**Kick-off: ROS research rover with lidar**

Our customer equips university robotics labs. They want a small wheeled rover that arrives running, so that students map and navigate on day one, then take it apart and add to it. We plan 100 a year.

**It carries these units**
- Computer: 124 x 112 x 51 mm, 19 V, 45 W, four M3 threads below.
- Lidar: 55.5 mm square, 51 mm high, four M2.5 threads on a 43 mm square. It needs 300 degrees of free view, including all of the front.
- Two forward cameras with M3 threads in the back: tracking, 108 x 24.5 x 12.5 mm, threads 50 mm apart; depth, 90 x 25 x 25 mm, threads 45 mm apart.
- Satellite antenna, above everything else. Its support takes a 20 N sideways knock at the top.
- 2 kg of the lab's own equipment.

**Driving**
- At least 1 m/s on the level; a 10 degree ramp fully loaded; 15 mm door sills.
- Turns round inside an 800 mm circle, without dragging its wheels sideways.
- Stops from full speed within 0.3 m. With power off on the ramp it rolls at 0.4 m/s at most.
- May push against a wall at full drive without damage.
- A stop button cuts the drive until someone resets it. The computer stays on.

**Limits**
- 450 mm long, 400 mm wide, 500 mm high; 10 kg without the lab's equipment; 45 mm ground clearance.
- 12.8 V nominal, to suit the labs' chargers. Two hours of mapping at a mean 60 W.
- Dry floors and dry paving.
- Computer and sensors lift off as one unit with hand tools, nothing cut or unsoldered.

We have sheet-metal, machining, welding and assembly shops, and regular suppliers for castings, mouldings, printed parts, extrusions, springs, coatings, circuit boards and harnesses.

---

## What the wheels have to carry and push

I size for 9 kg of rover and 2 kg of lab equipment: 11 kg, or 108 N. A quarter of that, 27 N, rests on each wheel. The chassis is rigid, so on uneven ground one wheel can carry half. With a factor of three for dropping off a sill, the knock load is 54 x 3 = 162 N on one wheel.

On the 10 degree ramp the slope takes 11 x 9.81 x sin 10° = 18.7 N and rolling resistance about 3 N. On a 76 mm wheel radius that is 1.65 N m, or 0.41 N m for each of four driven wheels. If the front pair lifts half the weight over a 15 mm sill by itself, it needs 54 N x 45 mm = 2.4 N m, or 1.2 N m per wheel.

## Turning without dragging a wheel

Four plain tyres are the simplest layout. To turn on the spot they slide sideways, which at a friction of 0.8 takes 0.8 x 108 N x 0.116 m = 10 N m. That is about 1.5 N m per wheel, nearly twice what a small gearmotor gives continuously, and the slip spoils the wheel odometry. Two driven wheels and castors turn freely, but the ramp then asks 0.83 N m of each motor. Four mecanum wheels add sideways travel that nobody asked for, need 60 rollers and lose the air tyres.

I put two pneumatic tyres in front and two mecanum wheels behind, all driven. The tyres fix the turning point on the front axle, and the tail swings on its rollers. The rear wheels cannot simply copy the front ones. With the rollers at 45 degrees, a rear wheel's rim speed in a turn follows 141 + 232 = 373 mm, against 129.5 mm in front: 2.9 times as fast. So every wheel has its own encoder and speed loop.

## Four gearmotors and a bearing for each wheel

Each wheel has a 36 mm, 12 V planetary gearmotor, 27:1, giving 0.8 N m rated, 2.5 N m peak and 160 rpm. That covers the ramp at rated torque and the sill at peak.

The wheel could sit straight on the motor's 8 mm shaft. The gearbox bearings are only 6 mm apart, and the contact point on a mecanum wheel wanders 14 mm either side of its middle. With the motor face on the wall, the knock would load the outer bearing with 162 x 69 / 6 = 1.9 kN, more than a 10 x 19 x 5 bearing can carry.

So each wheel has its own C45 axle in a double-row 17 x 30 x 10 bearing just inside the wall. Its rating for the knock's 162 x 68 = 11 N m is still to be checked. The motor shaft floats in a D-shaped socket and gives torque only. The rear axle is weakest at its hub shoulder, where the socket runs 1.3 mm into the 12 mm stub: 162 N x 57 mm = 9.2 N m on about 120 mm³ gives 77 MPa, where C45 yields at about 300 MPa.

## Getting two drives into one width

Two opposite drives leave about 2 mm between their encoder boards, while each rear axle stands 25 mm outside the wall. A drive therefore cannot go straight in. Each axle enters through a slanted slot that starts 33 mm inward along the wall and 20 mm up. That is 38.6 mm from its final place, enough to pass the 36 mm motor opposite. The drive slides home, and its mount covers the slot.

## A folded body for a hundred a year

A moulded or cast body would need tools that 100 a year don't repay, and a welded frame would still need panels. Tub, deck and covers are laser-cut 5052-H32, 2.28 mm thick, which bends to an inside radius of one thickness. Flanges along the tub's rim carry deck and covers on clinch nuts. The M4 cover screws pass 5 mm holes, which take up the scatter of the bends.

Without threads for its own equipment, a lab would have to drill or strap. Units and leads nearly fill deck and plates, but the room beside the tub, between the wheels, is free. So each side wall has four M4 clinch nuts there, 50 mm apart each way. With the factor of three, 2 kg hung 35 mm out gives 59 N x 35 mm = 2.1 N m, or 41 N on each pair of nuts. All of it on one side puts up to 60 N on one wheel instead of 54 N, and 85 MPa on the rear axle instead of 77 MPa.

Mounts, hubs and rims are machined from 6061-T6. Only the rollers reach moulding numbers, at 3,000 a year: a TPU tread moulded over a PA6 core. The mecanum side plates are 1.9 mm sheet with 15 bent tabs each, so one laser-cut piece replaces fifteen brackets.

At full drive against a wall the rover pushes with at most 4 x 2.5 / 0.076 = 132 N, if no wheel slips. A 9.5 mm bar stands 9 mm ahead of the tyres and meets the wall first. Pushed at one end, it sees 132 N x 30 mm = 4 N m, about 70 MPa at the drilled section.

## Clear views for scanner, cameras and antenna

The computer lies on the deck. The lower sensor plate stands 55 mm above it on standoffs, 4 mm over the computer and about 2 mm at the screw heads. The upper plate, 25 mm higher, carries only the scanner on top, whose beam runs about 266 mm above the floor. The depth camera stands just above the tracking camera with its top at 256 mm, under the beam.

The satellite antenna reaches 434 mm. It screws onto the plug of its lead, which is tied to a 6.35 mm mast of 7075. Held by ties alone, the plug would give way first. So a milled 6061 cap, glued onto the mast's top, holds it in a pocket 5.5 mm deep, and a slot lets the lead in from the side. A 20 N knock at the antenna's tip gives the mast 20 x 206 = 4.1 N m above its foot, or 164 MPa, which 7075 bears. The pocket takes 20 x 59 = 1.2 N m, which presses with 0.32 kN at each end; beside the slot that is about 34 MPa on average and 67 MPa at the edge. A post under the foot takes the knock on down to the deck. Mast and radio antenna stand behind the scanner and hide roughly 5 and 8 degrees.

## Supply, stop circuit and leads

A 12.8 V, 10 Ah LiFePO4 pack is strapped in a tray between the axles. The power board, with its main fuse and plugs, lies under the rear cover. Two driver boards each run one axle. Converters make 19 V for the computer and 5 V for the data radio and the control unit, which stand on the lower sensor plate.

The stop button breaks a run line that only the reset button restores. The motor rail then opens, and relays put 1 ohm across each motor. The computer's supply doesn't pass the stop relay. The buttons sit on the tail's slope, where reversing can't knock them.

The holes for leads in deck and plates have slit grommets. All leads between deck and tub end in two plugs on the power board.

## Building it and opening it again

Clinch nuts and standoffs go into the tub first, then the four drives, tray, boards, converters and battery. Wheels follow, then the deck, the stack on it, and the two covers last. To lift the stack off, undo six screws of the rear cover, draw two plugs and undo four deck screws. A drive is more work: its wheel and hub, the deck, the cover at its end and any board or converter in its way come off before its four mount screws.

## Check against the brief

- **Speed:** met, 1.27 m/s for at least 1 m/s.
- **Ramp:** met by calculation, 0.41 of 0.8 N m.
- **Sill:** torque suffices when both wheels of an axle meet it together, 1.2 of 2.5 N m. Askew, one wheel may need 2.4 N m; if it stalls, the gear ratio must rise. Grip, and a sill taken askew, are to be tested.
- **Turning circle:** met, under 700 of 800 mm. The front tyres roll and the rear wheels swing on rollers.
- **Stopping distance:** estimated 0.2 m, to be tested.
- **Power off on the ramp:** estimated under 0.2 m/s, to be tested. There is no holding brake, so it creeps and needs a chock.
- **Size:** met with the radio antenna upright, 395 x 332 x 434 of 450 x 400 x 500 mm, over bumper, rear cover screws, wheel bolts and satellite antenna. Folded out sideways, the radio antenna makes the rover 397 mm wide. A 148 mm blade would make it 402 mm and miss the limit by 2 mm, so the blade is 143 mm long, perhaps for a little less range.
- **Ground clearance:** met, 52.8 mm under the screw heads, where 45 mm is asked.
- **Mass:** met on paper, with a limit of 10 kg. The planning figure is 8 kg, but the pieces add up to about 8.9 kg, so the load cases use 9 kg; to be weighed.
- **Running time:** 128 Wh / 60 W = 2.1 h, a thin margin, to be tested. A pack that has lost 7% misses two hours, so it must start larger. With all motors at rated load it is under one hour.
- **Supply:** met for the voltage, 12.8 V. Whether the labs' chargers suit the 5.5 x 2.1 mm socket and its 5 A fuse is to be asked.
- **Scanner view:** met with over 340 degrees in all and the front clear, if the 300 may be split. Unbroken it is nearly 260; the buyer must say whether mast and radio antenna have to move closer together.
- **Wall push:** met going forward for the bar, 70 of about 240 MPa; the nose and flanges behind it are still to be worked out. The stalled motors rely on a current limit and resettable fuses, to be tested. The tail has no bumper, so pushing in reverse is to be tested, as is a collision at full speed. The bar doesn't cover the wheels.
- **Antenna support:** met by calculation for the mast, 164 of about 500 MPa, with 20 N at the antenna's tip. The cap needs an epoxy rated above 70 MPa in compression. The M4 stud under the foot is pulled with 20 x 224 / 4.3 = 1.0 kN, for which set screws aren't made, so a rated stud must replace it. The joints, glued and screwed, are to be tested. The thread under the 56 mm antenna takes 20 x 56 = 1.1 N m, which is to be tested too.
- **Lab equipment:** met by calculation, 2 kg on the threads in the side walls. On each side it may be 70 mm long, stand out 70 mm and reach 250 mm above the floor, 16 mm under the scanner's beam. Its screws may reach 10 mm in from the wall's outside, and on the left 2 mm washers clear the two heads of the cable saddle's screws. Deck and plates have no spare hole pattern, so for equipment that has to stand there labs must drill or strap.
- **Stop button:** met by the circuit. It can only be reached at the tail.
- **Lift-off stack:** met, ten screws and two plugs.
- **Environment:** dry use only, since the computer's ports are open.
- **Volume:** met, with moulds for the rollers alone.

design.py (build123d, millimetres) builds the pieces and their assembly, and ends with product, the parts list, where each made piece names the folder of its shop programs. Its other words: bodies: what moves as one, the first standing still; joins: how the copies of a body hold; joints: a tree, each at 0 in the pose drawn; couples: gears, screws, belts and cables; rolls: how it runs on the floor; cables: drawn only; order: each copy with the way it comes from, and how far; show: about six seconds of the product at work; along: threaded on before the wire is fixed; in_place: wound, tied or threaded where it sits; yearly: how many are made in a year; spec: the ratings, loads, sizes and flows of such a product; drives: what moves each axis; tools: tool points with their payload; unit: two parts of one bought reducer or screw; tolerances: datums, sizes and fits that matter, by piece. Part 1 of 3:

FILE: design.py
"""ROS research rover: two tyres in front, two mecanum wheels behind, and a sensor stack on the deck. The nose points to -y; +x is its left side."""
import math
from functools import cache

from build123d import *


# Stock sheet; every bend has an inside radius of one thickness
PLATE_T, THIN_T, THICK_T, SLAB_T = 2.28, 1.9, 4.76, 12.7
CLEAR = {2.5: 2.9, 3: 3.4, 4: 4.5, 5: 5.8}  # clearance holes
PITCH = {2.5: 0.45, 3: 0.5, 4: 0.7, 5: 0.8}
CLINCH_HOLE = {3: 4.2, 4: 5.4}
CHAMFER, FINE_CHAMFER = 0.5, 0.3
SIDES = (1, -1)
UP, DOWN = (0, 0, 1), (0, 0, -1)
BASE, SUNK = (Align.CENTER, Align.CENTER, Align.MIN), (Align.CENTER, Align.CENTER, Align.MAX)

# Axles
WHEEL_R, WHEELBASE = 76, 232
AXLE_Y = WHEELBASE / 2
CORNERS = {"front left": (1, -AXLE_Y), "front right": (-1, -AXLE_Y), "rear left": (1, AXLE_Y), "rear right": (-1, AXLE_Y)}

# Tub, deck and covers
BODY_W, BODY_L, BODY_Y, BELLY_Z, TUB_H = 192, 360, 11, 55, 95
FLANGE_W, FLANGE_GAP, END_TAB_Z = 21, 0.75, 16  # flanges that carry deck and covers
DECK_L, SEAM, COVER_HOLE = 212, 0.5, 5  # the holes take up the scatter of the bends
NOSE_RUN, NOSE_ANGLE, NOSE_FOOT = 51, 43, 2.5  # the tail has the nose's shape
EDGE_SCREW_X, DECK_SCREW_Y, COVER_SCREW_Y, COVER_SCREW_Z = 84, 92.5, 114.5, 39
HALF_W, FLOOR_Z, RIM_Z = BODY_W / 2, BELLY_Z + PLATE_T, BELLY_Z + TUB_H
DECK_Z = RIM_Z + PLATE_T
COVER_TOP = TUB_H + PLATE_T
COVER_KNEE = COVER_TOP - NOSE_RUN * math.tan(math.radians(NOSE_ANGLE))
COVER_LINE = [(-DECK_L / 2 - SEAM, COVER_TOP), (NOSE_RUN - BODY_L / 2, COVER_TOP), (-BODY_L / 2, COVER_KNEE), (-BODY_L / 2, NOSE_FOOT)]
PANEL = {"Stop button": (0, 16), "Reset button": (45, 12), "Main switch": (-40, 12), "Charge socket": (-65, 8)}  # x and thread on the tail's slope, where reversing can't knock them
STOP_D, RESET_D, SWITCH_D, JACK_D = (thread_d for _, thread_d in PANEL.values())
PANEL_PLAY = 0.5
VENTS, VENT_X, VENT_Z, VENT_PITCH, VENT_W, VENT_L = 7, 35, 25, 8, 3, 24
SADDLE_Z, SADDLE_SPAN = 95, 18  # two screws in the left wall
SADDLE_W, SADDLE_T, SADDLE_WAY = 8, 1.5, (6, 2)  # they hold a saddle over three leads
LAB_Y, LAB_Z = 25, (75, 125)  # threads in both side walls for the labs' own equipment

# Bumper
BAR_D, BAR_L, BAR_Z, POST_X, POST_D, POST_L = 9.525, 186, 78, 63, 7.938, 23.5
BAR_SEAT_D, BAR_SEAT, BAR_THREAD, BAR_DRILL = 8.1, 1, 6.5, 7.4  # seats and blind threads for the posts
BAR_Y = BODY_Y - BODY_L / 2 - POST_L + BAR_SEAT - BAR_D / 2

# Gearmotor, 36 mm planetary with the stock 8 x 20 D shaft
MOTOR_D, GEARBOX_L, CAN_L, RATIO = 36, 32, 40, 27
MOTOR_PILOT_D, MOTOR_PILOT_L, MOTOR_PCD, MOTOR_THREAD = 22, 1.9, 28, 8
SHAFT_D, SHAFT_PLAY, SHAFT_L, SHAFT_FLAT, FLAT_L = 8, 0.02, 20, 3, 15
BEARING_D, BEARING_BORE, BEARING_W, BEARING_Z = 19, 10, 5, (-4, -10)  # size 6800
RING_D, SUN_D, PLANET_D, PLANET_R, GEAR_Z, GEAR_W = 31, 6, 11.5, 9.3, -29, 13
ROTOR_D, ROTOR_L, ROTOR_SHAFT_D, MAGNET_D, MAGNET_T = 23, 24, 3.15, 14, 3
ENCODER_D, ENCODER_GAP, LEAD_R, LEAD_Y = 34, 4, 15, 5
CAN_END = -GEARBOX_L - CAN_L

# Each wheel turns in a double-row bearing, size 3903, inside the wall; its outer ring centres the motor plate on the mount
RACE_D, RACE_BORE, RACE_W, RACE_PLAY = 30, 17, 10, 0.1
INNER_RING_D, SEAL_D, SEAL_SINK = 21.2, 26.6, 0.3
MOUNT_W, MOUNT_LOW, MOUNT_KNEE, MOUNT_TOP_W, MOUNT_HIGH, MOUNT_R = 88, 17.5, 25, 52, 42, 3
ARM_T, BOSS_T, BOSS_W, BOSS_HIGH, LIP_D, LIP_T, HEEL = 5, 10.3, 54, 17, 26, 1.6, 1  # the heel's chamfer clears the tub's bend
MOUNT_SCREWS = [(-38, -9), (38, -9), (22, 35), (-22, 35)]
BOSS_SCREWS = [(i * 22, j * 10) for i in SIDES for j in SIDES]
RECESS, HEAD_SINK = LIP_T + RACE_W + RACE_PLAY - BOSS_T, 0.2
SLOT_W, SLOT_RUN, SLOT_RISE = 19, 33, 20  # the axle enters the wall here, clear of the motor opposite
WALL_X = HALF_W - PLATE_T
MOTOR_X, RACE_X = WALL_X - BOSS_T - THICK_T, WALL_X - LIP_T - RACE_W

# Axles; the motor's shaft floats in a D socket and gives them torque only
NECK_AF, NECK_D, NECK_X, FRONT_HUB_X, REAR_HUB_X = 12, 14.2, 95, 109, 98
COLLAR_D, COLLAR_T, JOURNAL_D, LAND_D = 19.4, 1, 17.01, 16.9  # the journal is ground to m5
GROOVE_D, CLIP_GROOVE, CLIP_T = 16.2, 1.1, 1  # for a DIN 471 circlip
SOCKET_D, SOCKET_FLAT, SOCKET_L, MOUTH_D, MOUTH_L, RELIEF_R, RELIEF_Y = 8.06, 3.03, 18.2, 10, 3.2, 2, 2.7
FRONT_BORE, FRONT_STUB_L, REAR_BORE, REAR_STUB_L, STUB_PLAY, SEAT_W, SEAT_DEEP = 10, 17, 12, 23, 0.03, 6, 1
AXLE_X = RACE_X - COLLAR_T

# Hubs; each has two screws square to each other, which bear in milled seats of the axle
SET_ANGLES = (-30, -120)
FRONT_BOSS_D, FRONT_FLANGE_D, FRONT_FLANGE_T, FRONT_PILOT_L, FRONT_SET_Z = 22, 40, 6, 5.5, 5.5
REAR_BOSS_D, REAR_BOSS_L, REAR_FLANGE_D, REAR_FLANGE_T, REAR_SET_Z = 22.5, 15.5, 57, 5.5, 6
REAR_PILOT_D, REAR_PILOT_L, PILOT_PLAY = 33, 5, 0.08

# Front wheel, 6 x 2 inch
TYRE_X, TYRE_W, SHOULDER_R, SHOULDER_W, BULGE_R, TYRE_WALL = 129.5, 44, 71, 42, 60, 4.5
TREAD_PITCHES, TREAD_DEPTH, GROOVE_W, DIAMOND_Z, DIAMOND_W, DIAMOND_LINK = 24, 1.5, 1.7, 11, 17, 3.5
WHISKER_D, WHISKER_L, WHISKER_R = 0.9, 4, 69
BEAD_R, BEAD_Z, RIM_D, RIM_WALL, WEB_T, RIM_BORE = 36, 15, 82, 2.5, 3, 14  # split rim
WHEEL_SCREW_R, RIM_BOLT_R, RIM_BOLTS = 15, 26, 4
VALVE_D, VALVE_R, VALVE_ANGLE, VALVE_NOTCH_W, VALVE_NOTCH_DEEP = 5, 24, 45, 8.5, 3.5  # leaves room for a 16 mm pump chuck
VALVE_THREAD_D, VALVE_THREAD_L, VALVE_TOP = 7.7, 12, 21  # Schrader 8V1
FRONT_FACE = TYRE_X - WEB_T - FRONT_HUB_X

# Mecanum wheel
ROLLERS, ROLLER_D, ROLLER_L, ROLLER_ANGLE, MECANUM_W = 15, 18.6, 39, 45, 44
CORE_D, CORE_END_D, CORE_L, CORE_BORE, CORE_MOUTH = 10.2, 9, 40.4, 4.15, 4.5  # the core's belly keys the tread, and its bore has draft toward both ends
PIN_D, PIN_L, PIN_HEAD, PIN_THREAD, TAB_HOLE = 4, 45, (6, 3, 2), 5, 4.2  # each roller runs on a shoulder screw that passes both tabs
TAB_R, TAB_IN, VALLEY_R = 4.5, 7, 58
TAB_RELIEF = 3.2  # a half-round relief at the root of each tab
WHEEL_PCD, WHEEL_BOLTS, SPACER_D, WHEEL_HOLE = 47.5, 6, 57.15, 5.3
SPIGOT_D, SPIGOT_L, DOWEL_D, DOWEL_L, PLATE_PLAY = 36, 1.7, 6, 10, 0.2  # a spigot centres each plate on the spacer, and a dowel clocks it
ROLLER_R, SPACER_L, TAB_SPAN = WHEEL_R - ROLLER_D / 2, MECANUM_W - 2 * THIN_T, PIN_L - 2 * THIN_T
REAR_FACE = REAR_BOSS_L + REAR_FLANGE_T
MECANUM_X = REAR_HUB_X + REAR_FACE + MECANUM_W / 2

# Battery, boards and converters
BATTERY_L, BATTERY_W, BATTERY_H, BATTERY_LEAD = 140, 66, 55, (55, 15)
TRAY_PLAY, TRAY_H, TRAY_SIDE_L, TRAY_END_L, TRAY_SCREW_X, TRAY_SCREW_Y = 1.5, 22, 130, 56, 56, 23
PAD_L, PAD_W, PAD_T, STRAP_X, STRAP_W, STRAP_T = 26, 36, 4, 30, 20, 1.5
TRAY_L, TRAY_W = BATTERY_L + 2 * (TRAY_PLAY + THIN_T), BATTERY_W + 2 * (TRAY_PLAY + THIN_T)
BATTERY_Z = FLOOR_Z + THIN_T + PAD_T
BOARD_T, BOARD_R, BOARD_HOLE, BOARD_EDGE, BOARD_POST = 1.6, 2, 3.2, 4, 10
DRIVER_SIZE, DRIVER_X, DRIVER_Y, POWER_SIZE, POWER_Y = (80, 56), -34.5, 68, (146, 46), 159  # fuses and plugs lie under the rear cover
DRIVER_HOLES, POWER_HOLES = ([(i * (length / 2 - BOARD_EDGE), j * (width / 2 - BOARD_EDGE)) for i in columns for j in SIDES]
                             for (length, width), columns in ((DRIVER_SIZE, SIDES), (POWER_SIZE, (1, 0, -1))))
PC_CONVERTER, AUX_CONVERTER, CONVERTER_X, CONVERTER_Y, EAR_L, EAR_T = (58, 44, 22), (40, 28, 16), 47, 66, 12, 2.5
BOARD_PARTS = {  # length, width and height with the plug in; poles in one row, and their pitch
    "Battery connector": (15.6, 8.2, 24, 2, 7.2), "Feed connector": (10.2, 5.2, 18, 2, 5), "Motor connector": (7.9, 8.5, 16, 2, 3.96),
    "Logic converter connector": (11.8, 8.5, 16, 3, 3.96), "PC converter connector": (15.8, 8.5, 16, 4, 3.96), "Deck supply connector": (23.7, 8.5, 16, 6, 3.96),
    "Button connector": (12.4, 5.8, 10, 4, 2.5), "Encoder connector": (9.9, 4.5, 8, 4, 2), "Control connector": (13.9, 4.5, 8, 6, 2), "Deck signal connector": (15.9, 4.5, 8, 7, 2),
    "Stop relay": (30.4, 15.9, 25, 0, 0), "Latch relay": (10.1, 20.5, 11.5, 0, 0), "Brake relay": (12.7, 29, 15.7, 0, 0), "Main fuse": (16, 6.7, 17, 0, 0)}
BOARD_PINS = {  # hole, and x and y of the right-hand power pins where they aren't the poles; the fine pins are left out
    "Battery connector": (4.5, []), "Feed connector": (1.8, []), **{name: (1.7, []) for name, size in BOARD_PARTS.items() if size[-1] == 3.96},
    "Stop relay": (1.8, [(13.8, -6)]), "Brake relay": (1.3, [(3.75, y) for y in (-12.5, -7.5, -2.5, 12.5)]), "Main fuse": (1.78, [(4.96, 1.7), (4.96, -1.7)])}
LEG_PLAY, LEG_L = 0.3, 3.2
DRIVER_PARTS = {  # piece, x, y, angle
    "J1": ("Feed connector", -34, 9, 90), "J2": ("Motor connector", -23, 21, 0), "J3": ("Motor connector", 23, 21, 0), "K1": ("Brake relay", 0, 11.5, 0),
    "J4": ("Encoder connector", -36, -9, 90), "J5": ("Encoder connector", 36, -9, 270), "J6": ("Control connector", 0, -24, 0)}
POWER_PARTS = {
    "J1": ("Battery connector", 55.5, 16.5, 180), "F1": ("Main fuse", 37, 16.5, 180), "J2": ("Battery connector", 18.5, 16.5, 180), "K1": ("Stop relay", -21, 13, 0),
    "K2": ("Latch relay", -56, -6, 90), "J3": ("Feed connector", -58, 17, 0), "J4": ("Feed connector", -58, 7, 0), "J5": ("PC converter connector", 13.5, -16.5, 0),
    "J6": ("Logic converter connector", 55.5, -16.5, 0), "J7": ("Button connector", -33, -7, 0), "J8": ("Motor connector", 66, 4, 180),
    "J9": ("Deck supply connector", 35.5, -16.5, 0), "J10": ("Deck signal connector", -14, -18, 0), "J11": ("Control connector", -49, -18, 0), "J12": ("Control connector", -32, -18, 0)}

# Sensor stack
PC_W, PC_L, PC_H, PC_R, PC_FRONT, PC_FOOT, PC_FOOT_D = 124, 112, 48, 10, -57, 3, 12
PC_SCREW_X, PC_SCREW_Y = 48, 40
USB3_X, USB2_X, USB_Z, AUDIO_X, BUTTON_X, BUTTON_Z = -42, -23, (22.5, 31), -9, 46, 24
REAR_USB_X, REAR_PORT_Z, DC_X, LAN_X = (-4, 14, 32), 19, 47, -42
USB_SHELL, USB_GRIP, PLUG_GRIP = (12, 4.5, 9), (15, 7.5, 16), 0.05  # USB type A
USB_SOCKET = (USB_SHELL[0], USB_SHELL[1] - PLUG_GRIP, USB_SHELL[2])  # between its springs
PC_Y = PC_FRONT + PC_L / 2
STANDOFF_AF, LOWER_RISE, UPPER_RISE, STANDOFF_THREAD = 5.5, 55, 25, 9
LOWER_W, LOWER_FRONT, LOWER_REAR, UPPER_W, UPPER_FRONT, UPPER_REAR, PLATE_R = 156, -93, 108, 122, -23, 65, 4
LOWER_POSTS = [(side * 71, y) for side in SIDES for y in (-52, 63)]
UPPER_POSTS = [(side * 37.5, y) for side in SIDES for y in (-15, 47)]
LOWER_Z = DECK_Z + LOWER_RISE + PLATE_T
UPPER_Z = LOWER_Z + UPPER_RISE + PLATE_T
T265_W, T265_H, T265_L, T265_R, T265_SCREWS, T265_BASELINE, T265_WINDOW_X = 108, 24.5, 12.5, 4, 50, 64, 8.5
D435_W, D435_H, D435_L, D435_FACE_W, D435_FACE_H, D435_SCREWS = 90, 25, 25, 84, 20, 45
D435_IMAGERS, D435_COLOUR_X, D435_PROJECTOR_X, D435_VENTS, D435_VENT_PITCH = (-32.5, 17.5), 32.5, -11.5, 21, 3.1
T265_RISE, D435_RISE, CAMERA_THREAD, CAMERA_RIM, PANE_T = 12.7, 38.2, 4, 1.5, 1.2  # the depth camera stands over the tracking camera, their faces flush
BRACKET_W, BRACKET_KNEE, BRACKET_H, BRACKET_FOOT_L, BRACKET_HOLE_X, BRACKET_HOLE_Y = 58, 25, 44, 21, 20, 15.5
CAMERA_PORT_X, CAMERA_SHELL, CAMERA_GRIP, GRIP_DROP = 36, (8.3, 2.5, 6.5), (12, 21, 8), 17  # angled USB-C plug
NOTCH_PLAY, PLUG_ROOM, BRACKET_STEP = 1, 12, D435_L - T265_L  # room to draw the plug
LIDAR_W, LIDAR_BASE_H, LIDAR_H, LIDAR_R, LIDAR_Y, LIDAR_SCREWS, LIDAR_THREAD = 55.5, 21, 51, 7, 10, 43, 5
HEAD_D, HEAD_STEP, CROWN_D, SPINDLE_D, LIDAR_LEAD = 51, 16, 47, 20, (15, 11)
CONTROL, CONTROL_AT, DAMPER_T, CONTROL_PLUG = (56, 38, 14), (-2, 19), 3, (4, 4)
CONTROL_PORTS = {  # the side as an angle from +x, the place along it, height and width of the plug
    "supply": (0, 10, 3, 10), "usb": (90, -2, 11.5, 9), "can": (90, 16, 11.5, 6), "battery": (90, 24, 11.5, 6), "handset": (180, 0, 3, 6)}
ADAPTER, ADAPTER_AT, RECEIVER, RECEIVER_AT = (16, 28, 7), (50, 19), (16, 28, 9), (-51, 46)
RTK, RTK_Y, RTK_SCREW_X = (50, 28, 12), 99, 18
RADIO, RADIO_Y, RADIO_SCREW_X, RADIO_PORT = (100, 34, 27), 87, 32, (-3, 8.5)
SMA_D, SMA_PITCH, SMA_L, SMA_AF = 6.35, 0.706, 6, 8  # SMA, 1/4-36
STEM_D, STEM_L, BLADE_L, BLADE_W, BLADE_T, BLADE_LEAN, TONGUE_W = 11, 38, 143, 15, 5.5, 5, 4
MAST_AT, MAST_D, MAST_TOP = (70, 76), 6.35, 370
FOOT_D, FOOT_H, FOOT_SOCKET, FOOT_BORE = 9.525, 18, 9, 6.4
CAP_W, CAP_H, CAP_GRIP, CAP_POCKET_D, CAP_SLOT_W, CAP_SLOT_X = 14, 15.5, 8, 9.3, 4.5, 1.5  # a cap on the mast's top holds the antenna's plug
STUD_L, POST_THREAD, POST_DRILL = 16, 9, 11  # a post under the foot takes a knock on the mast down to the deck
COAX_D, COAX_L, PLUG_H, TIE_Z, TIE_W, TIE_T = 4, 93, 8, (359, 331, 312, 279), 2.5, 0.9
GNSS_D, GNSS_BASE_D, GNSS_BASE_H, GNSS_H = 25.5, 27.5, 15, 56
MAST_Z = LOWER_Z + FOOT_H - FOOT_SOCKET
MAST_L, COAX_X = round(MAST_TOP - MAST_Z), (MAST_D + COAX_D) / 2
GROMMET_HOLE, WIDE_HOLE, GROMMET_LIP = 11, 20, 1.5  # the holes pass the plugs, and the grommets are slit
DECK_GROMMETS, DECK_WIDE_GROMMET = {"yellow": (40, 90), "red": (67, 25)}, (-45, 85)
LOWER_GROMMET, LOWER_WIDE_GROMMETS = (57.5, 72), {"signals": (-22, 58), "usb": (2, 58)}
UPPER_GROMMET = (LIDAR_LEAD[0], 54)


def stand(x, y, z, axis=UP, across=None):
    """The place at x, y, z whose z runs along axis."""
    return Location(Plane((x, y, z), x_dir=across, z_dir=axis))


def beneath(places, z):
    return [stand(x, y, z, DOWN) for x, y in places]


def above(places, z):
    return [Pos(x, y, z) for x, y in places]


def behind(place, depth):
    """The far side of a wall that is depth thick."""
    return place * Pos(0, 0, -depth) * Rot(180, 0, 0)


def ring(radius, count, start=0):
    return [(radius * math.cos(a), radius * math.sin(a)) for a in (math.radians(start + 360 * k / count) for k in range(count))]


def inset(line, depth):
    """The polyline that runs depth to the left of line."""
    points = [Vector(p) for p in line]
    lefts = [Vector(UP).cross(b - a).normalized() for a, b in zip(points, points[1:])]
    moved = [p + (a + b) * (depth / (1 + a.dot(b))) for p, a, b in zip(points, lefts[:1] + lefts, lefts + lefts[-1:])]
    return [(p.X, p.Y) for p in moved]


def folded(line, thickness, plane):
    """Section of a sheet that lies to the left of line."""
    points = [Vector(p) for p in line]
    outs = [(b - a).cross(Vector(UP)).normalized() for a, b in zip(points, points[1:])]
    depths = [0, *(2 * thickness if a.cross(b).Z > 0 else -thickness for a, b in zip(outs, outs[1:])), 0]
    centres = [Vector(inset(line, depth)[k]) for k, depth in enumerate(depths)]
    with BuildSketch(plane) as section:
        with BuildLine():
            for face in (0, thickness):
                radii = [depth - face for depth in depths]
                for k, out in enumerate(outs):
                    Line(centres[k] + out * radii[k], centres[k + 1] + out * radii[k + 1])
                    if k:
                        RadiusArc(centres[k] + outs[k - 1] * radii[k], centres[k] + out * radii[k], -radii[k])
            for k in (0, -1):
                Line(points[k], points[k] - outs[k] * thickness)
        make_face()
    return section.sketch


def half_section(*outline):
    """Half section (radius, z) of a round piece."""
    with BuildSketch(Plane.XZ) as section:
        Polygon(*outline, align=None)
    return section.sketch


def drill(places, diameter, depth):
    """Flat-bottomed holes, sunk along -z of each place."""
    with Locations(*places):
        Cylinder(diameter / 2, depth, align=SUNK, mode=Mode.SUBTRACT)


def radial(angle, radius, z):
    return Rot(0, 0, angle) * stand(radius, 0, z, (1, 0, 0))


# Places that pieces share. A wheel's z is its distance from the middle of the rover, and its x points down.
WHEELS = [stand(0, y, WHEEL_R, (side, 0, 0), DOWN) for side, y in CORNERS.values()]
FRONT, REAR = WHEELS[:2], WHEELS[2:]
MOTORS = [wheel * Pos(0, 0, MOTOR_X) for wheel in WHEELS]
MOUNTS = [stand(side * MOTOR_X, y, WHEEL_R, (side, 0, 0), (0, side, 0)) for side, y in CORNERS.values()]
HOUSINGS = [stand(side * WALL_X, y, WHEEL_R, (-side, 0, 0), (0, -side, 0)) for side, y in CORNERS.values()]
TUB = Pos(0, 0, BELLY_Z)
NOSE, TAIL = Pos(0, BODY_Y, BELLY_Z), Pos(0, BODY_Y, BELLY_Z) * Rot(0, 0, 180)
SLOPE = stand(0, (NOSE_RUN - BODY_L) / 2, (COVER_TOP + COVER_KNEE) / 2) * Rot(NOSE_ANGLE, 0, 0)
FACE = stand(0, -BODY_L / 2, 0, (0, -1, 0), (1, 0, 0))
COVER_HOLES = [facet * Pos(side * EDGE_SCREW_X, 0, 0) for facet in (Pos(0, -COVER_SCREW_Y, COVER_TOP), SLOPE, FACE * Pos(0, COVER_SCREW_Z, 0)) for side in SIDES]
POST_HOLES = [FACE * Pos(side * POST_X, BAR_Z - BELLY_Z, 0) for side in SIDES]
PANEL_HOLES = {name: SLOPE * Pos(x, 0, 0) for name, (x, _) in PANEL.items()}
DECK_HOLES = [(side * EDGE_SCREW_X, BODY_Y + end * DECK_SCREW_Y) for end in SIDES for side in SIDES]
FLANGE_HOLES = [*(end * hole * Pos(0, 0, -PLATE_T) for end in (NOSE, TAIL) for hole in COVER_HOLES), *(Pos(x, y, RIM_Z) for x, y in DECK_HOLES)]
WALL_HOLES = [behind(housing * Pos(x, y, 0), PLATE_T) for housing in HOUSINGS for x, y in MOUNT_SCREWS]
SADDLE = stand(WALL_X, 0, SADDLE_Z, (-1, 0, 0), UP)
SADDLE_HOLES = [SADDLE * Pos(side * SADDLE_SPAN / 2, 0, 0) for side in SIDES]
LAB_HOLES = [stand(side * HALF_W, end * LAB_Y, z, (side, 0, 0)) for side in SIDES for end in SIDES for z in LAB_Z]
MOTOR_HOLES = ring(MOTOR_PCD / 2, 4, 45)
DRIVERS = [Pos(DRIVER_X, end * DRIVER_Y, BELLY_Z + BOARD_POST) * Rot(0, 0, angle) for end, angle in ((-1, 180), (1, 0))]
POWER = Pos(0, POWER_Y, BELLY_Z + BOARD_POST)
BOARD_SEATS = [board * Pos(x, y, 0) for board, holes in zip((*DRIVERS, POWER), (DRIVER_HOLES, DRIVER_HOLES, POWER_HOLES)) for x, y in holes]
CONVERTERS = [(CONVERTER_X, CONVERTER_Y, PC_CONVERTER), (CONVERTER_X, -CONVERTER_Y, AUX_CONVERTER)]
EAR_HOLES = [(x + side * (size[0] + EAR_L) / 2, y) for x, y, size in CONVERTERS for side in SIDES]
TRAY_HOLES = [(i * TRAY_SCREW_X, j * TRAY_SCREW_Y) for i in SIDES for j in SIDES]
PC_FEET = [(i * PC_SCREW_X, j * PC_SCREW_Y) for i in SIDES for j in SIDES]
DECK_UNIT_HOLES = [*LOWER_POSTS, MAST_AT, *((x, PC_Y + y) for x, y in PC_FEET), *((side * RTK_SCREW_X, RTK_Y) for side in SIDES)]
BRACKET = Pos(0, LOWER_FRONT + T265_L, LOWER_Z - PLATE_T - THIN_T)  # its foot lies under the lower plate
CAMERA_SEATS = [stand(0, y, z, (0, -1, 0), (1, 0, 0)) for y, z in ((0, T265_RISE), (BRACKET_STEP, D435_RISE))]
CAMERA_HOLES = [behind(seat * Pos(side * span / 2, 0, 0), THIN_T) for seat, span in zip(CAMERA_SEATS, (T265_SCREWS, D435_SCREWS)) for side in SIDES]
CAMERAS, CAMERA_PORT = [BRACKET * seat for seat in CAMERA_SEATS], stand(CAMERA_PORT_X, 0, 0, DOWN, (1, 0, 0))
BRACKET_HOLES = [(side * BRACKET_HOLE_X, BRACKET.position.Y + BRACKET_HOLE_Y) for side in SIDES]
LOWER_UNIT_HOLES = [*UPPER_POSTS, *((side * RADIO_SCREW_X, RADIO_Y) for side in SIDES)]
LIDAR_HOLES = [(i * LIDAR_SCREWS / 2, j * LIDAR_SCREWS / 2) for i in SIDES for j in SIDES]
CONTROL_PLUGS = {name: Rot(0, 0, angle) * stand(CONTROL[angle == 90] / 2, along, z, (1, 0, 0), (0, 1, 0)) for name, (angle, along, z, _) in CONTROL_PORTS.items()}
STEM = stand(-RADIO[0] / 2, RADIO_Y + RADIO_PORT[0], LOWER_Z + RADIO_PORT[1], (-1, 0, 0), UP)
KNUCKLE = (STEM * Pos(0, 0, STEM_L)).position


# Body

def make_tub():
    bend = 2 * PLATE_T
    front = inset([(0, COVER_TOP), *COVER_LINE[1:3], (-BODY_L / 2, bend)], PLATE_T + bend)[1:]
    rim = [(BODY_Y - y, z) for y, z in reversed(front)] + [(BODY_Y + y, z) for y, z in front]
    runs = [(rim[0][0], END_TAB_Z), *rim[1:-1], (rim[-1][0], END_TAB_Z)]
    with BuildPart() as tub:
        low = bend + 1
        floor = folded([(-HALF_W, low), (-HALF_W, 0), (HALF_W, 0), (HALF_W, low)], PLATE_T, Plane.XZ.offset(-BODY_Y))
        extrude(floor, front[-1][0], both=True)
        with BuildSketch(Plane.YZ.offset(HALF_W - PLATE_T), Plane.YZ.offset(-HALF_W)):
            Polygon(*rim, align=None)
        extrude(amount=PLATE_T)
        for a, b in zip(runs, runs[1:]):
            a, b = Vector(0, *a), Vector(0, *b)
            across = Plane((a + b) / 2, x_dir=(1, 0, 0), z_dir=b - a)
            for line in ([(HALF_W, -1), (HALF_W, bend), (HALF_W - FLANGE_W, bend)], [(FLANGE_W - HALF_W, bend), (-HALF_W, bend), (-HALF_W, -1)]):
                extrude(folded(line, PLATE_T, across), (b - a).length / 2 - FLANGE_GAP, both=True)
        with BuildSketch(Plane.YZ):
            for end in SIDES:
                axle = (end * AXLE_Y, WHEEL_R - BELLY_Z)
                SlotCenterPoint((axle[0] - end * SLOT_RUN / 2, axle[1] + SLOT_RISE / 2), axle, SLOT_W)
        extrude(amount=HALF_W, both=True, mode=Mode.SUBTRACT)
        drill([TUB.inverse() * hole for hole in FLANGE_HOLES + LAB_HOLES], CLINCH_HOLE[4], PLATE_T)
        drill([TUB.inverse() * hole for hole in WALL_HOLES], CLEAR[4], PLATE_T)
        drill([(seat.position.X, seat.position.Y, PLATE_T) for seat in BOARD_SEATS], CLINCH_HOLE[3], PLATE_T)
        drill([TUB.inverse() * hole for hole in SADDLE_HOLES], CLEAR[3], PLATE_T)
        drill([(x, y, PLATE_T) for x, y in TRAY_HOLES + EAR_HOLES], CLEAR[4], PLATE_T)
    return tub.part


def flat_plate(width, front, rear, radius, holes):
    """Outline of a laser-cut plate with its holes, {diameter: places}."""
    with BuildSketch() as outline:
        with Locations((0, (front + rear) / 2)):
            RectangleRounded(width, rear - front, radius)
        for diameter, places in holes.items():
            with Locations(*places):
                Circle(diameter / 2, mode=Mode.SUBTRACT)
    return outline.sketch


def make_deck():
    holes = {COVER_HOLE: DECK_HOLES, CLEAR[3]: DECK_UNIT_HOLES, GROMMET_HOLE: DECK_GROMMETS.values(), WIDE_HOLE: [DECK_WIDE_GROMMET]}
    with BuildPart() as deck:
        extrude(flat_plate(BODY_W, BODY_Y - DECK_L / 2, BODY_Y + DECK_L / 2, 1, holes), PLATE_T)
    return deck.part


def make_nose():
    with BuildPart() as nose:
        extrude(folded(COVER_LINE, PLATE_T, Plane.YZ), HALF_W, both=True)
        drill(COVER_HOLES, COVER_HOLE, PLATE_T)
        drill(POST_HOLES, CLEAR[3], PLATE_T)
    return nose.part


def make_rear_cover():
    with BuildPart() as cover:
        extrude(folded(COVER_LINE, PLATE_T, Plane.YZ), HALF_W, both=True)
        drill(COVER_HOLES, COVER_HOLE, PLATE_T)
        for name, (_, thread_d) in PANEL.items():
            drill([PANEL_HOLES[name]], thread_d + PANEL_PLAY, PLATE_T)
        with BuildSketch(Plane(FACE * Pos(VENT_X, VENT_Z, 0))):
            with GridLocations(VENT_PITCH, 0, VENTS, 1):
                SlotOverall(VENT_L, VENT_W, rotation=90)
        extrude(amount=-PLATE_T, mode=Mode.SUBTRACT)
    return cover.part


def make_bumper_bar():
    seats = [(side * POST_X, 0, BAR_D / 2) for side in SIDES]
    with BuildPart() as bar:
        Cylinder(BAR_D / 2, BAR_L, rotation=(0, 90, 0))
        chamfer(bar.edges().filter_by(GeomType.CIRCLE), CHAMFER)
        drill(seats, BAR_SEAT_D, BAR_SEAT)
        drill(seats, 3, BAR_THREAD)
        drill(seats, 3 - PITCH[3], BAR_DRILL)
    return bar.part


def make_bumper_post():
    with BuildPart() as post:
        Cylinder(POST_D / 2, POST_L, align=BASE)
        chamfer(post.edges().filter_by(GeomType.CIRCLE), CHAMFER)
        drill([(0, 0, POST_L)], CLEAR[3], POST_L)
    return post.part


# Wheel drives

def mount_blank():
    half = [(MOUNT_W / 2, -MOUNT_LOW), (MOUNT_W / 2, MOUNT_KNEE), (MOUNT_TOP_W / 2, MOUNT_HIGH)]
    with BuildSketch() as blank:
        Polygon(*half, *((-x, y) for x, y in reversed(half)), align=None)
        fillet(blank.vertices(), MOUNT_R)
    return blank.sketch


def make_motor_mount():
    """The wheel bearing's housing; z = 0 lies on the tub's wall."""
    with BuildPart() as mount:
        extrude(mount_blank(), ARM_T)
        with BuildSketch() as boss:
            with Locations((0, -MOUNT_LOW)):
                Rectangle(BOSS_W, MOUNT_LOW + BOSS_HIGH, align=(Align.CENTER, Align.MIN))
            fillet(boss.vertices().group_by(Axis.Y)[-1], MOUNT_R)
        extrude(amount=BOSS_T)
        drill([(0, 0, BOSS_T)], LIP_D, BOSS_T)
        drill([(0, 0, BOSS_T)], RACE_D, BOSS_T - LIP_T)  # H7
        chamfer(mount.faces().sort_by(Axis.Z)[-1].inner_wires()[0].edges(), FINE_CHAMFER)
        with BuildSketch(Plane.YZ):
            Polygon((-MOUNT_LOW, HEEL), (-MOUNT_LOW, 0), (HEEL - MOUNT_LOW, 0), align=None)
        extrude(amount=MOUNT_W / 2, both=True, mode=Mode.SUBTRACT)
        drill(above(MOUNT_SCREWS, ARM_T), 4, ARM_T)
        drill(above(BOSS_SCREWS, BOSS_T), 3, BOSS_T)
    return mount.part


def motor_plate_blank():
    return flat_plate(BOSS_W, -BOSS_HIGH, BOSS_HIGH, MOUNT_R, {MOTOR_PILOT_D - 2: [(0, 0)]})


def make_motor_plate():
    with BuildPart() as plate:
        extrude(motor_plate_blank(), THICK_T)
        drill([(0, 0, THICK_T)], MOTOR_PILOT_D, THICK_T)  # takes the 22 mm pilot of a 36 mm gearbox
        with Locations(*above(MOTOR_HOLES, THICK_T)):
            CounterSinkHole(CLEAR[3] / 2, SUNK_D / 2 + RECESS + HEAD_SINK, THICK_T, counter_sink_angle=90)
        drill([(0, 0, THICK_T)], RACE_D, RECESS)
        drill(above(BOSS_SCREWS, THICK_T), CLEAR[3], THICK_T)
    return plate.part


def make_inner_ring():
    with BuildPart() as inner:
        Cylinder(INNER_RING_D / 2, RACE_W, align=BASE)
        drill([(0, 0, RACE_W)], RACE_BORE, RACE_W)
    return inner.part


def make_outer_ring():
    """With its balls and seals"""
    with BuildPart() as outer:
        Cylinder(RACE_D / 2, RACE_W, align=BASE)
        chamfer(outer.edges().filter_by(GeomType.CIRCLE), FINE_CHAMFER)
        drill([stand(0, 0, RACE_W), stand(0, 0, 0, DOWN)], SEAL_D, SEAL_SINK)
        drill([(0, 0, RACE_W)], INNER_RING_D + 0.06, RACE_W)
    return outer.part


def make_circlip():
    with BuildPart() as clip:
        with BuildSketch():
            with Locations((-0.5, 0)):
                Circle(GROOVE_D / 2 + 1.8)
            with PolarLocations(GROOVE_D / 2 + 1.8, 2, -16, 64):  # lugs
                Circle(2)
                Circle(0.85, mode=Mode.SUBTRACT)
            Circle(GROOVE_D / 2, mode=Mode.SUBTRACT)
            Rectangle(GROOVE_D, 2, align=(Align.MIN, Align.CENTER), mode=Mode.SUBTRACT)
        extrude(amount=CLIP_T)
    return clip.part


def make_gearbox():
    back = 2 - GEARBOX_L
    with BuildPart() as gearbox:
        Cylinder(MOTOR_D / 2, GEARBOX_L, align=SUNK)
        Cylinder((MOTOR_PILOT_D - PILOT_PLAY) / 2, MOTOR_PILOT_L, align=BASE)
        chamfer(gearbox.faces().sort_by(Axis.Z)[-1].edges(), 0.3)
        drill([(0, 0, MOTOR_PILOT_L)], BEARING_BORE + 4, MOTOR_PILOT_L + GEARBOX_L)
        drill([(0, 0, z + BEARING_W) for z in BEARING_Z], BEARING_D, BEARING_W)
        drill([(0, 0, BEARING_Z[1] - 1)], RING_D, BEARING_Z[1] - 1 - back)
        drill([(x, y, 0) for x, y in MOTOR_HOLES], 3, MOTOR_THREAD)
    return gearbox.part


def make_gearbox_bearing():
    with BuildPart() as bearing:
        Cylinder(BEARING_D / 2, BEARING_W, align=BASE)
        drill([(0, 0, BEARING_W)], BEARING_BORE, BEARING_W)
    return bearing.part


def make_output_shaft():
    carrier_z = GEAR_Z + GEAR_W
    with BuildPart() as shaft:
        Cylinder((SHAFT_D - SHAFT_PLAY) / 2, SHAFT_L, align=BASE)
        chamfer(shaft.edges().sort_by(Axis.Z)[-1], CHAMFER)
        with Locations((SHAFT_FLAT, 0, SHAFT_L - FLAT_L)):
            Box(SHAFT_D, SHAFT_D, SHAFT_L, align=(Align.MIN, Align.CENTER, Align.MIN), mode=Mode.SUBTRACT)
        with Locations((0, 0, carrier_z)):
            Cylinder((BEARING_BORE - SHAFT_PLAY) / 2, MOTOR_PILOT_L - carrier_z, align=BASE)
            Cylinder(RING_D / 2 - 2, 4, align=BASE)
            Cylinder(BEARING_BORE / 2 + 1, BEARING_Z[1] - carrier_z, align=BASE)
        with Locations((0, 0, BEARING_Z[0] + BEARING_W)):  # retaining ring
            Cylinder(BEARING_BORE / 2 + 1, 0.8, align=BASE)
        with Locations(*((x, y, GEAR_Z) for x, y in ring(PLANET_R, 3))):
            Cylinder(PLANET_D / 2, GEAR_W, align=BASE)
    return shaft.part


def make_motor_can():
    with BuildPart() as can:
        with Locations((0, 0, CAN_END)):
            Cylinder(MOTOR_D / 2 - 0.1, CAN_L, align=BASE)
        fillet(can.edges().sort_by(Axis.Z)[0], 1.5)
        drill([(0, 0, -GEARBOX_L - 3)], ROTOR_D + 1, CAN_L - 6)
        drill([(0, 0, -GEARBOX_L)], ROTOR_SHAFT_D + 0.05, CAN_L)
    return can.part


def make_motor_rotor():
    tail, core = CAN_END - (ENCODER_GAP + MAGNET_T) / 2, -GEARBOX_L - 6 - ROTOR_L
    steps = [(ROTOR_SHAFT_D, tail, GEAR_Z - tail), (MAGNET_D, tail, MAGNET_T), (8, core - 6.9, 6.9), (ROTOR_D, core, ROTOR_L), (6, core + ROTOR_L, 2.9), (SUN_D, GEAR_Z, GEAR_W - 1)]
    with BuildPart() as rotor:  # shaft, encoder magnet, commutator, armature, thrust collar, sun pinion
        for diameter, z, length in steps:
            with Locations((0, 0, z)):
                Cylinder(diameter / 2, length, align=BASE)
    return rotor.part


def make_encoder():
    with BuildPart() as encoder:
        with Locations((0, 0, CAN_END - ENCODER_GAP)):
            Cylinder(ENCODER_D / 2, BOARD_T, align=SUNK)
            with Locations((0, 13, 0), (0, -13, 0)):  # motor terminals
                Box(3, 1, ENCODER_GAP, align=BASE)
            with PolarLocations(MAGNET_D / 2 + 1.5, 2, -45, 180):  # Hall sensors
                Box(1.6, 4, MAGNET_T, align=BASE)
            with Locations(*((-LEAD_R, side * LEAD_Y, 0) for side in SIDES)):  # motor and encoder sockets
                Box(7, 8, ENCODER_GAP, align=(Align.MIN, Align.CENTER, Align.MIN))
    return encoder.part


# Wheels; the outlines run from the end that is turned first

def step(diameter, z, way):
    """A chamfered corner of a turned outline, whose diameter lies toward way along z."""
    return [(diameter / 2 - CHAMFER, z), (diameter / 2, z + way * CHAMFER)]


def hub_bore(diameter, length):
    return [(diameter / 2 + FINE_CHAMFER, length), (diameter / 2, length - FINE_CHAMFER), (diameter / 2, FINE_CHAMFER), (diameter / 2 + FINE_CHAMFER, 0)]


def stub(bore, hub_x, length):
    return [*step(bore - STUB_PLAY, hub_x + length - AXLE_X, -1), ((bore - STUB_PLAY) / 2, hub_x - AXLE_X)]


def journal(shoulder_x, diameter=JOURNAL_D):
    clip = COLLAR_T + RACE_W
    return [*step(LAND_D, shoulder_x - AXLE_X, -1), (LAND_D / 2, clip + CLIP_GROOVE), (diameter / 2, clip), (diameter / 2, COLLAR_T), (COLLAR_D / 2, COLLAR_T)]


def hub_seats(bore, x):
    """The middles of the two seats that a hub's screws bear on."""
    return [radial(angle, bore / 2 - SEAT_DEEP, x) for angle in SET_ANGLES]


FRONT_STUB = [*stub(FRONT_BORE, FRONT_HUB_X, FRONT_STUB_L), (NECK_D / 2, FRONT_HUB_X - AXLE_X), (NECK_D / 2, NECK_X - AXLE_X)]
REAR_STUB = stub(REAR_BORE, REAR_HUB_X, REAR_STUB_L)
FRONT_SEATS, REAR_SEATS = hub_seats(FRONT_BORE, FRONT_HUB_X + FRONT_SET_Z), hub_seats(REAR_BORE, REAR_HUB_X + REAR_SET_Z)
RELIEFS = [(SOCKET_FLAT - RELIEF_R, side * RELIEF_Y) for side in SIDES]
FRONT_HUB_L, FRONT_BACK, REAR_HUB_L = FRONT_FACE + FRONT_PILOT_L, FRONT_FACE - FRONT_FLANGE_T, REAR_FACE + REAR_PILOT_L
FRONT_HUB_IN = [*step(FRONT_BOSS_D, 0, 1), (FRONT_BOSS_D / 2, FRONT_BACK), *step(FRONT_FLANGE_D, FRONT_BACK, 1)]
FRONT_HUB_OUT = [*step(RIM_BORE - PILOT_PLAY, FRONT_HUB_L, -1), ((RIM_BORE - PILOT_PLAY) / 2, FRONT_FACE), *step(FRONT_FLANGE_D, FRONT_FACE, -1)]
REAR_HUB_IN = [*step(REAR_BOSS_D, 0, 1), (REAR_BOSS_D / 2, REAR_BOSS_L), *step(REAR_FLANGE_D, REAR_BOSS_L, 1)]
REAR_HUB_OUT = [*step(REAR_PILOT_D - PILOT_PLAY, REAR_HUB_L, -1), ((REAR_PILOT_D - PILOT_PLAY) / 2, REAR_FACE), *step(REAR_FLANGE_D, REAR_FACE, -1)]
RIM_H = BEAD_Z + RIM_WALL
RIM_OUTSIDE = [*step(2 * BEAD_R, 0, 1), (BEAD_R, BEAD_Z), *step(RIM_D, BEAD_Z, 1)]
RIM_INSIDE = [(BEAD_R - RIM_WALL + CHAMFER, RIM_H), (BEAD_R - RIM_WALL, RIM_H - CHAMFER), (BEAD_R - RIM_WALL, WEB_T)]
WHEEL_SCREWS, RIM_HOLES, WHEEL_HOLES = ring(WHEEL_SCREW_R, RIM_BOLTS), ring(RIM_BOLT_R, RIM_BOLTS), ring(WHEEL_PCD / 2, WHEEL_BOLTS, 180 / WHEEL_BOLTS)
DOWEL_HOLE = [(WHEEL_PCD / 2, 0)]
VALVE_NOTCH = (VALVE_R, BEAD_R)


def axle(outline, seats):
    with BuildPart() as shaft:
        revolve(half_section((0, outline[0][1]), *outline, (COLLAR_D / 2, 0), (0, 0)), Axis.Z)
        with BuildSketch(Plane.XY.offset(COLLAR_T + RACE_W)):
            Circle(COLLAR_D / 2)
            Circle(GROOVE_D / 2, mode=Mode.SUBTRACT)
        extrude(amount=CLIP_GROOVE, mode=Mode.SUBTRACT)
        with BuildSketch():
            Circle(SOCKET_D / 2)
            with Locations((SOCKET_FLAT, 0)):
                Rectangle(SOCKET_D, SOCKET_D, align=(Align.MIN, Align.CENTER), mode=Mode.SUBTRACT)
            with Locations(*RELIEFS):  # the cutter runs out past the corners
                Circle(RELIEF_R)
        extrude(amount=SOCKET_L, mode=Mode.SUBTRACT)
        drill([stand(0, 0, 0, DOWN)], MOUTH_D, MOUTH_L)
        with Locations(*(Pos(0, 0, -AXLE_X) * seat for seat in seats)):
            Box(SEAT_W, REAR_BORE, SEAT_DEEP, align=BASE, mode=Mode.SUBTRACT)
    return shaft.part


def make_front_axle():
    with BuildPart() as shaft:
        add(axle(FRONT_STUB + journal(NECK_X), FRONT_SEATS))
        with BuildSketch(Plane.XY.offset(NECK_X - AXLE_X)):
            Circle(NECK_D)
            RegularPolygon(NECK_AF / 2, 6, major_radius=False, mode=Mode.SUBTRACT)
        extrude(amount=FRONT_HUB_X - NECK_X, mode=Mode.SUBTRACT)
    return shaft.part


def make_rear_axle():
    with BuildPart() as shaft:
        add(axle(REAR_STUB + journal(REAR_HUB_X), REAR_SEATS))
    return shaft.part


def make_front_hub():
    with BuildPart() as hub:
        revolve(half_section(*FRONT_HUB_IN, *reversed(FRONT_HUB_OUT), *hub_bore(FRONT_BORE, FRONT_HUB_L)), Axis.Z)
        drill([(x, y, FRONT_FACE) for x, y in WHEEL_SCREWS], 4, FRONT_FLANGE_T)
        drill([radial(angle, FRONT_BOSS_D / 2, FRONT_SET_Z) for angle in SET_ANGLES], 4, FRONT_BOSS_D / 2)
    return hub.part


def make_rim_half():
    bore = [(RIM_BORE / 2, WEB_T), (RIM_BORE / 2, FINE_CHAMFER), (RIM_BORE / 2 + FINE_CHAMFER, 0)]
    with BuildPart() as rim:
        revolve(half_section(*RIM_OUTSIDE, *reversed(step(RIM_D, RIM_H, -1)), *RIM_INSIDE, *bore), Axis.Z)
        drill([(x, y, WEB_T) for x, y in WHEEL_SCREWS + RIM_HOLES], CLEAR[4], WEB_T)
        with BuildSketch():
            with PolarLocations(sum(VALVE_NOTCH) / 2, 1, VALVE_ANGLE):
                SlotCenterToCenter(BEAD_R - VALVE_R, VALVE_NOTCH_W)
        extrude(amount=VALVE_NOTCH_DEEP, mode=Mode.SUBTRACT)
    return rim.part


def tyre_section(depth, foot):
    """What lies depth under the tyre's skin, down to the radius foot."""
    heel = [(foot, BEAD_Z - depth), (RIM_D / 2 + CHAMFER, BEAD_Z - depth)]
    shoulder = (SHOULDER_R - depth, SHOULDER_W / 2 - depth)
    with BuildSketch(Plane.XZ) as section:
        with BuildLine():
            for side in SIDES:
                Polyline((foot, 0), *((r, side * z) for r, z in heel))
                ThreePointArc(*((r, side * z) for r, z in (heel[1], (BULGE_R, TYRE_W / 2 - depth), shoulder)))
            ThreePointArc(shoulder, (WHEEL_R - depth, 0), (shoulder[0], -shoulder[1]))
        make_face()
    return section.sketch


def tread_grooves():
    """One pitch of the tread: the crossed grooves between two diamonds, and the sipes beside each diamond."""
    half = math.pi * SHOULDER_R / TREAD_PITCHES
    with BuildPart() as grooves:
        with BuildSketch(Plane.YZ.offset(BULGE_R)):
            for side in SIDES:
                with Locations((0, side * DIAMOND_Z)):
                    Rectangle(GROOVE_W, DIAMOND_LINK + GROOVE_W)
                    for i, j in ((i, j) for i in SIDES for j in SIDES):
                        root, tip = Vector(0, j * DIAMOND_LINK / 2), Vector(i * (half - GROOVE_W), j * DIAMOND_W / 2)
                        with Locations((root + tip) / 2):
                            Rectangle((tip - root).length, GROOVE_W, rotation=math.degrees(math.atan2((tip - root).Y, (tip - root).X)))
        extrude(amount=WHEEL_R - BULGE_R + 1)
        with BuildSketch(Plane.YZ.offset(BULGE_R)):
            with Locations(*((half, side * (DIAMOND_Z + DIAMOND_W / 2 - 1)) for side in SIDES)):
                Rectangle(GROOVE_W / 2, DIAMOND_W / 2)
        extrude(amount=WHEEL_R - BULGE_R + 1)
        revolve(tyre_section(TREAD_DEPTH, BEAD_R), Axis.Z, mode=Mode.SUBTRACT)
    return grooves.part


def make_tyre():
    pitch = 360 / TREAD_PITCHES
    with BuildPart() as sector:
        revolve(tyre_section(0, BEAD_R), Axis.Z, pitch)
        revolve(tyre_section(TYRE_WALL, BEAD_R - 1), Axis.Z, mode=Mode.SUBTRACT)
        revolve(half_section((WHEEL_R - 1, 0), (WHEEL_R + 1, -0.8), (WHEEL_R + 1, 0.8)), Axis.Z, mode=Mode.SUBTRACT)  # centre line
        with PolarLocations(0, 2, pitch / 2, -2 * pitch):
            add(tread_grooves(), mode=Mode.SUBTRACT)
        with BuildSketch(Plane.XY.offset(TYRE_W / 2 - 2), Plane.XY.offset(-TYRE_W / 2 - WHISKER_L)):  # vent whiskers, two a pitch
            with PolarLocations(WHISKER_R, 2, pitch / 4, pitch):
                RegularPolygon(WHISKER_D / 2, 4, major_radius=False)
        extrude(amount=WHISKER_L + 2)
    skin = sector.faces() - sector.faces().filter_by(GeomType.PLANE).sort_by(SortBy.AREA)[-2:]
    with BuildPart() as tyre:
        add(Solid(Shell([Rot(0, 0, k * pitch) * face for k in range(TREAD_PITCHES) for face in skin])), clean=False)
    return tyre.part


def make_inner_tube():
    x, y = ring(VALVE_R, 1, VALVE_ANGLE)[0]
    with BuildPart() as tube:
        revolve(tyre_section(TYRE_WALL, BEAD_R), Axis.Z)
        with Locations(radial(VALVE_ANGLE, VALVE_R, 0)):
            Cylinder(VALVE_D / 2, BEAD_R - VALVE_R + 2, align=BASE)
        with Locations((x, y, -VALVE_NOTCH_DEEP + CHAMFER)):
            Cylinder(VALVE_D / 2 + CHAMFER, VALVE_TOP, align=BASE)
        with Locations((x, y, VALVE_TOP)):
            Cylinder(VALVE_THREAD_D / 2, VALVE_THREAD_L, align=SUNK)
        revolve(tyre_section(TYRE_WALL + 1, BEAD_R + 1), Axis.Z, mode=Mode.SUBTRACT)
    return tube.part


def make_rear_hub():
    with BuildPart() as hub:
        revolve(half_section(*REAR_HUB_IN, *reversed(REAR_HUB_OUT), *hub_bore(REAR_BORE, REAR_HUB_L)), Axis.Z)
        drill([(x, y, REAR_FACE) for x, y in WHEEL_HOLES], CLEAR[5], REAR_FLANGE_T)
        drill([radial(angle, REAR_BOSS_D / 2, REAR_SET_Z) for angle in SET_ANGLES], 4, REAR_BOSS_D / 2)
    return hub.part

def mecanum_plate():
    """Side plate of the left wheel: a toothed disc with a tab for each roller, bent toward the wheel's middle."""
    tilt = math.radians(90 - ROLLER_ANGLE)
    eye_y, eye_z = TAB_SPAN / 2 * math.sin(tilt), MECANUM_W / 2 - TAB_SPAN / 2 * math.cos(tilt)
    eye = Plane((ROLLER_R, eye_y, eye_z), x_dir=(1, 0, 0), z_dir=(0, -math.sin(tilt), math.cos(tilt)))
    setback = THIN_T * math.tan(tilt / 2)
    leg = (eye_z - THIN_T) / math.sin(tilt) - setback
    root = eye_y - (eye_z - THIN_T) / math.tan(tilt) - setback
    inner, outer = ROLLER_R - TAB_IN, ROLLER_R + TAB_R
    tooth = [(VALLEY_R, -3.5), (outer, 3), (outer, root), (inner - TAB_RELIEF, root)]
    with BuildPart() as tab:
        with BuildSketch(Plane.XZ.offset(-root)):
            with Locations((inner, 0)):
                Rectangle(outer - inner, THIN_T, align=Align.MIN)
        revolve(axis=Axis((0, root, 2 * THIN_T), (1, 0, 0)), revolution_arc=math.degrees(tilt))
        with BuildSketch(eye):
            with BuildLine():
                Polyline((-TAB_R, 0), (-TAB_IN, -leg), (TAB_R, -leg), (TAB_R, 0))
                ThreePointArc((TAB_R, 0), (0, TAB_R), (-TAB_R, 0))
            make_face()
            Circle(TAB_HOLE / 2, mode=Mode.SUBTRACT)
        extrude(amount=THIN_T, dir=-eye.z_dir)
    with BuildPart() as plate:
        with BuildSketch():
            Polygon(*(Vector(p).rotate(Axis.Z, 360 * k / ROLLERS) for k in range(ROLLERS) for p in tooth), align=None)
            with PolarLocations(0, ROLLERS), Locations((inner - TAB_RELIEF / 2, root)):
                Circle(TAB_RELIEF / 2, mode=Mode.SUBTRACT)
            for places, diameter in (([(0, 0)], SPIGOT_D + PLATE_PLAY), (DOWEL_HOLE, DOWEL_D + PLATE_PLAY), (WHEEL_HOLES, WHEEL_HOLE)):
                with Locations(*places):
                    Circle(diameter / 2, mode=Mode.SUBTRACT)
        extrude(amount=THIN_T)
        with PolarLocations(0, ROLLERS):
            add(tab.part)
    return plate.part


def make_mecanum_plate_left():
    with BuildPart() as plate:
        add(mecanum_plate())
    return plate.part


def make_mecanum_plate_right():
    with BuildPart() as plate:
        add(mecanum_plate())
        mirror(about=Plane.XZ, mode=Mode.REPLACE)
    return plate.part


SPACER_END = [(SPIGOT_D / 2 - FINE_CHAMFER, SPACER_L / 2 + SPIGOT_L), (SPIGOT_D / 2, SPACER_L / 2 + SPIGOT_L - FINE_CHAMFER), (SPIGOT_D / 2, SPACER_L / 2), *step(SPACER_D, SPACER_L / 2, -1)]
CORE_HALF = [(CORE_END_D / 2, CORE_L / 2), (CORE_END_D / 2, ROLLER_L / 2), (CORE_D / 2, 0)]


def both_ends(half):
    """An outline from the top down, mirrored about z = 0."""
    return half + [(r, -z) for r, z in reversed(half) if z]


def make_wheel_spacer():
    top = SPACER_END[0][1]
    with BuildPart() as spacer:
        revolve(half_section(*both_ends([(REAR_PILOT_D / 2, top - CHAMFER), (REAR_PILOT_D / 2 + CHAMFER, top), *SPACER_END])), Axis.Z)
        drill(above(WHEEL_HOLES, SPACER_L / 2), WHEEL_HOLE, SPACER_L)
        drill(above(DOWEL_HOLE, SPACER_L / 2), DOWEL_D, SPACER_L)  # H7 for a dowel m6 at each end
    return spacer.part


def make_roller_core():
    bore = [(CORE_BORE / 2, 0), (CORE_MOUTH / 2, CORE_L / 2 - CHAMFER), (CORE_MOUTH / 2 + CHAMFER, CORE_L / 2)]
    with BuildPart() as core:
        revolve(half_section(*both_ends(bore + CORE_HALF)), Axis.Z)
    return core.part


def make_roller_tread():
    """A barrel whose outline, seen along the axle, is an arc of the wheel's circle."""
    end_r = WHEEL_R - math.hypot(ROLLER_R, ROLLER_L / 2 * math.sin(math.radians(ROLLER_ANGLE)))
    with BuildPart() as tread:
        with BuildSketch(Plane.XZ) as section:
            with BuildLine():
                ThreePointArc((end_r, -ROLLER_L / 2), (ROLLER_D / 2, 0), (end_r, ROLLER_L / 2))
                Polyline(*both_ends([(end_r, ROLLER_L / 2), *CORE_HALF[1:]]))
            make_face()
            fillet(section.vertices().group_by(Axis.X)[-1], CHAMFER)
        revolve(axis=Axis.Z)
    return tread.part


# Supply and boards

def make_battery_tray():
    with BuildPart() as tray:
        for span, length, plane in ((TRAY_W, TRAY_SIDE_L, Plane.YZ), (TRAY_L, TRAY_END_L, Plane.XZ)):
            extrude(folded([(-span / 2, TRAY_H), (-span / 2, 0), (span / 2, 0), (span / 2, TRAY_H)], THIN_T, plane), length / 2, both=True)
        with Locations(*((i * STRAP_X, j * TRAY_W / 2, 0) for i in SIDES for j in SIDES)):  # the straps pass through the bends
            Box(STRAP_W + 2, 2 * (THIN_T + PAD_T), THIN_T + PAD_T, align=BASE, mode=Mode.SUBTRACT)
        drill([(x, y, THIN_T) for x, y in TRAY_HOLES], CLINCH_HOLE[4], THIN_T)
    return tray.part


def make_battery_pad():
    with BuildPart() as pad:
        extrude(flat_plate(PAD_L, -PAD_W / 2, PAD_W / 2, 2, {}), PAD_T)
    return pad.part


def make_battery():
    with BuildPart() as battery:
        Box(BATTERY_L, BATTERY_W, BATTERY_H, align=BASE)
        fillet(battery.edges().filter_by(Axis.X), 4)
    return battery.part


def make_battery_strap():
    with BuildPart() as strap:
        for grow, mode in ((STRAP_T, Mode.ADD), (0, Mode.SUBTRACT)):
            with BuildSketch(Plane.YZ) as loop:
                with Locations((0, BATTERY_H / 2)):
                    Rectangle(TRAY_W + 2 * grow, BATTERY_H + 2 * grow)
                fillet(loop.vertices().group_by(Axis.Y)[-1], 5 + grow)
            extrude(amount=STRAP_W / 2, both=True, mode=mode)
    return strap.part


def pole_places(name):
    count, pitch = BOARD_PARTS[name][3:]
    return [Pos((k - (count - 1) / 2) * pitch, 0) for k in range(count)]


def power_pins(name):
    if name not in BOARD_PINS:
        return []
    hole, right = BOARD_PINS[name]
    return [(hole, pin) for pin in pole_places(name) + [Pos(side * x, y) for x, y in right for side in SIDES]]


def bare_board(size, screws, parts):
    holes = {BOARD_HOLE: screws}
    for piece, x, y, angle in parts.values():
        for hole, pin in power_pins(piece):
            holes.setdefault(hole, []).append(Pos(x, y) * Rot(0, 0, angle) * pin)
    return flat_plate(size[0], -size[1] / 2, size[1] / 2, BOARD_R, holes)


def make_driver_board():
    with BuildPart() as board:
        extrude(bare_board(DRIVER_SIZE, DRIVER_HOLES, DRIVER_PARTS), BOARD_T)
    return board.part


def make_power_board():
    with BuildPart() as board:
        extrude(bare_board(POWER_SIZE, POWER_HOLES, POWER_PARTS), BOARD_T)
    return board.part


@cache
def make_board_part(name):
    """A relay, a fuse in its holder, or a keyed socket with its plug."""
    length, width, height, count, _ = BOARD_PARTS[name]
    with BuildPart() as part:
        with BuildSketch() as outline:
            Rectangle(length, width)
            if count:
                chamfer(outline.vertices().group_by(Axis.X)[0], 1)
        extrude(amount=height if name.endswith("relay") else height / 2)
        Box(length - 1.5, width - 1.5, height, align=BASE)
        for hole, pin in power_pins(name):
            with Locations(pin):
                Cylinder((hole - LEG_PLAY) / 2, LEG_L, align=SUNK)
    return part.part
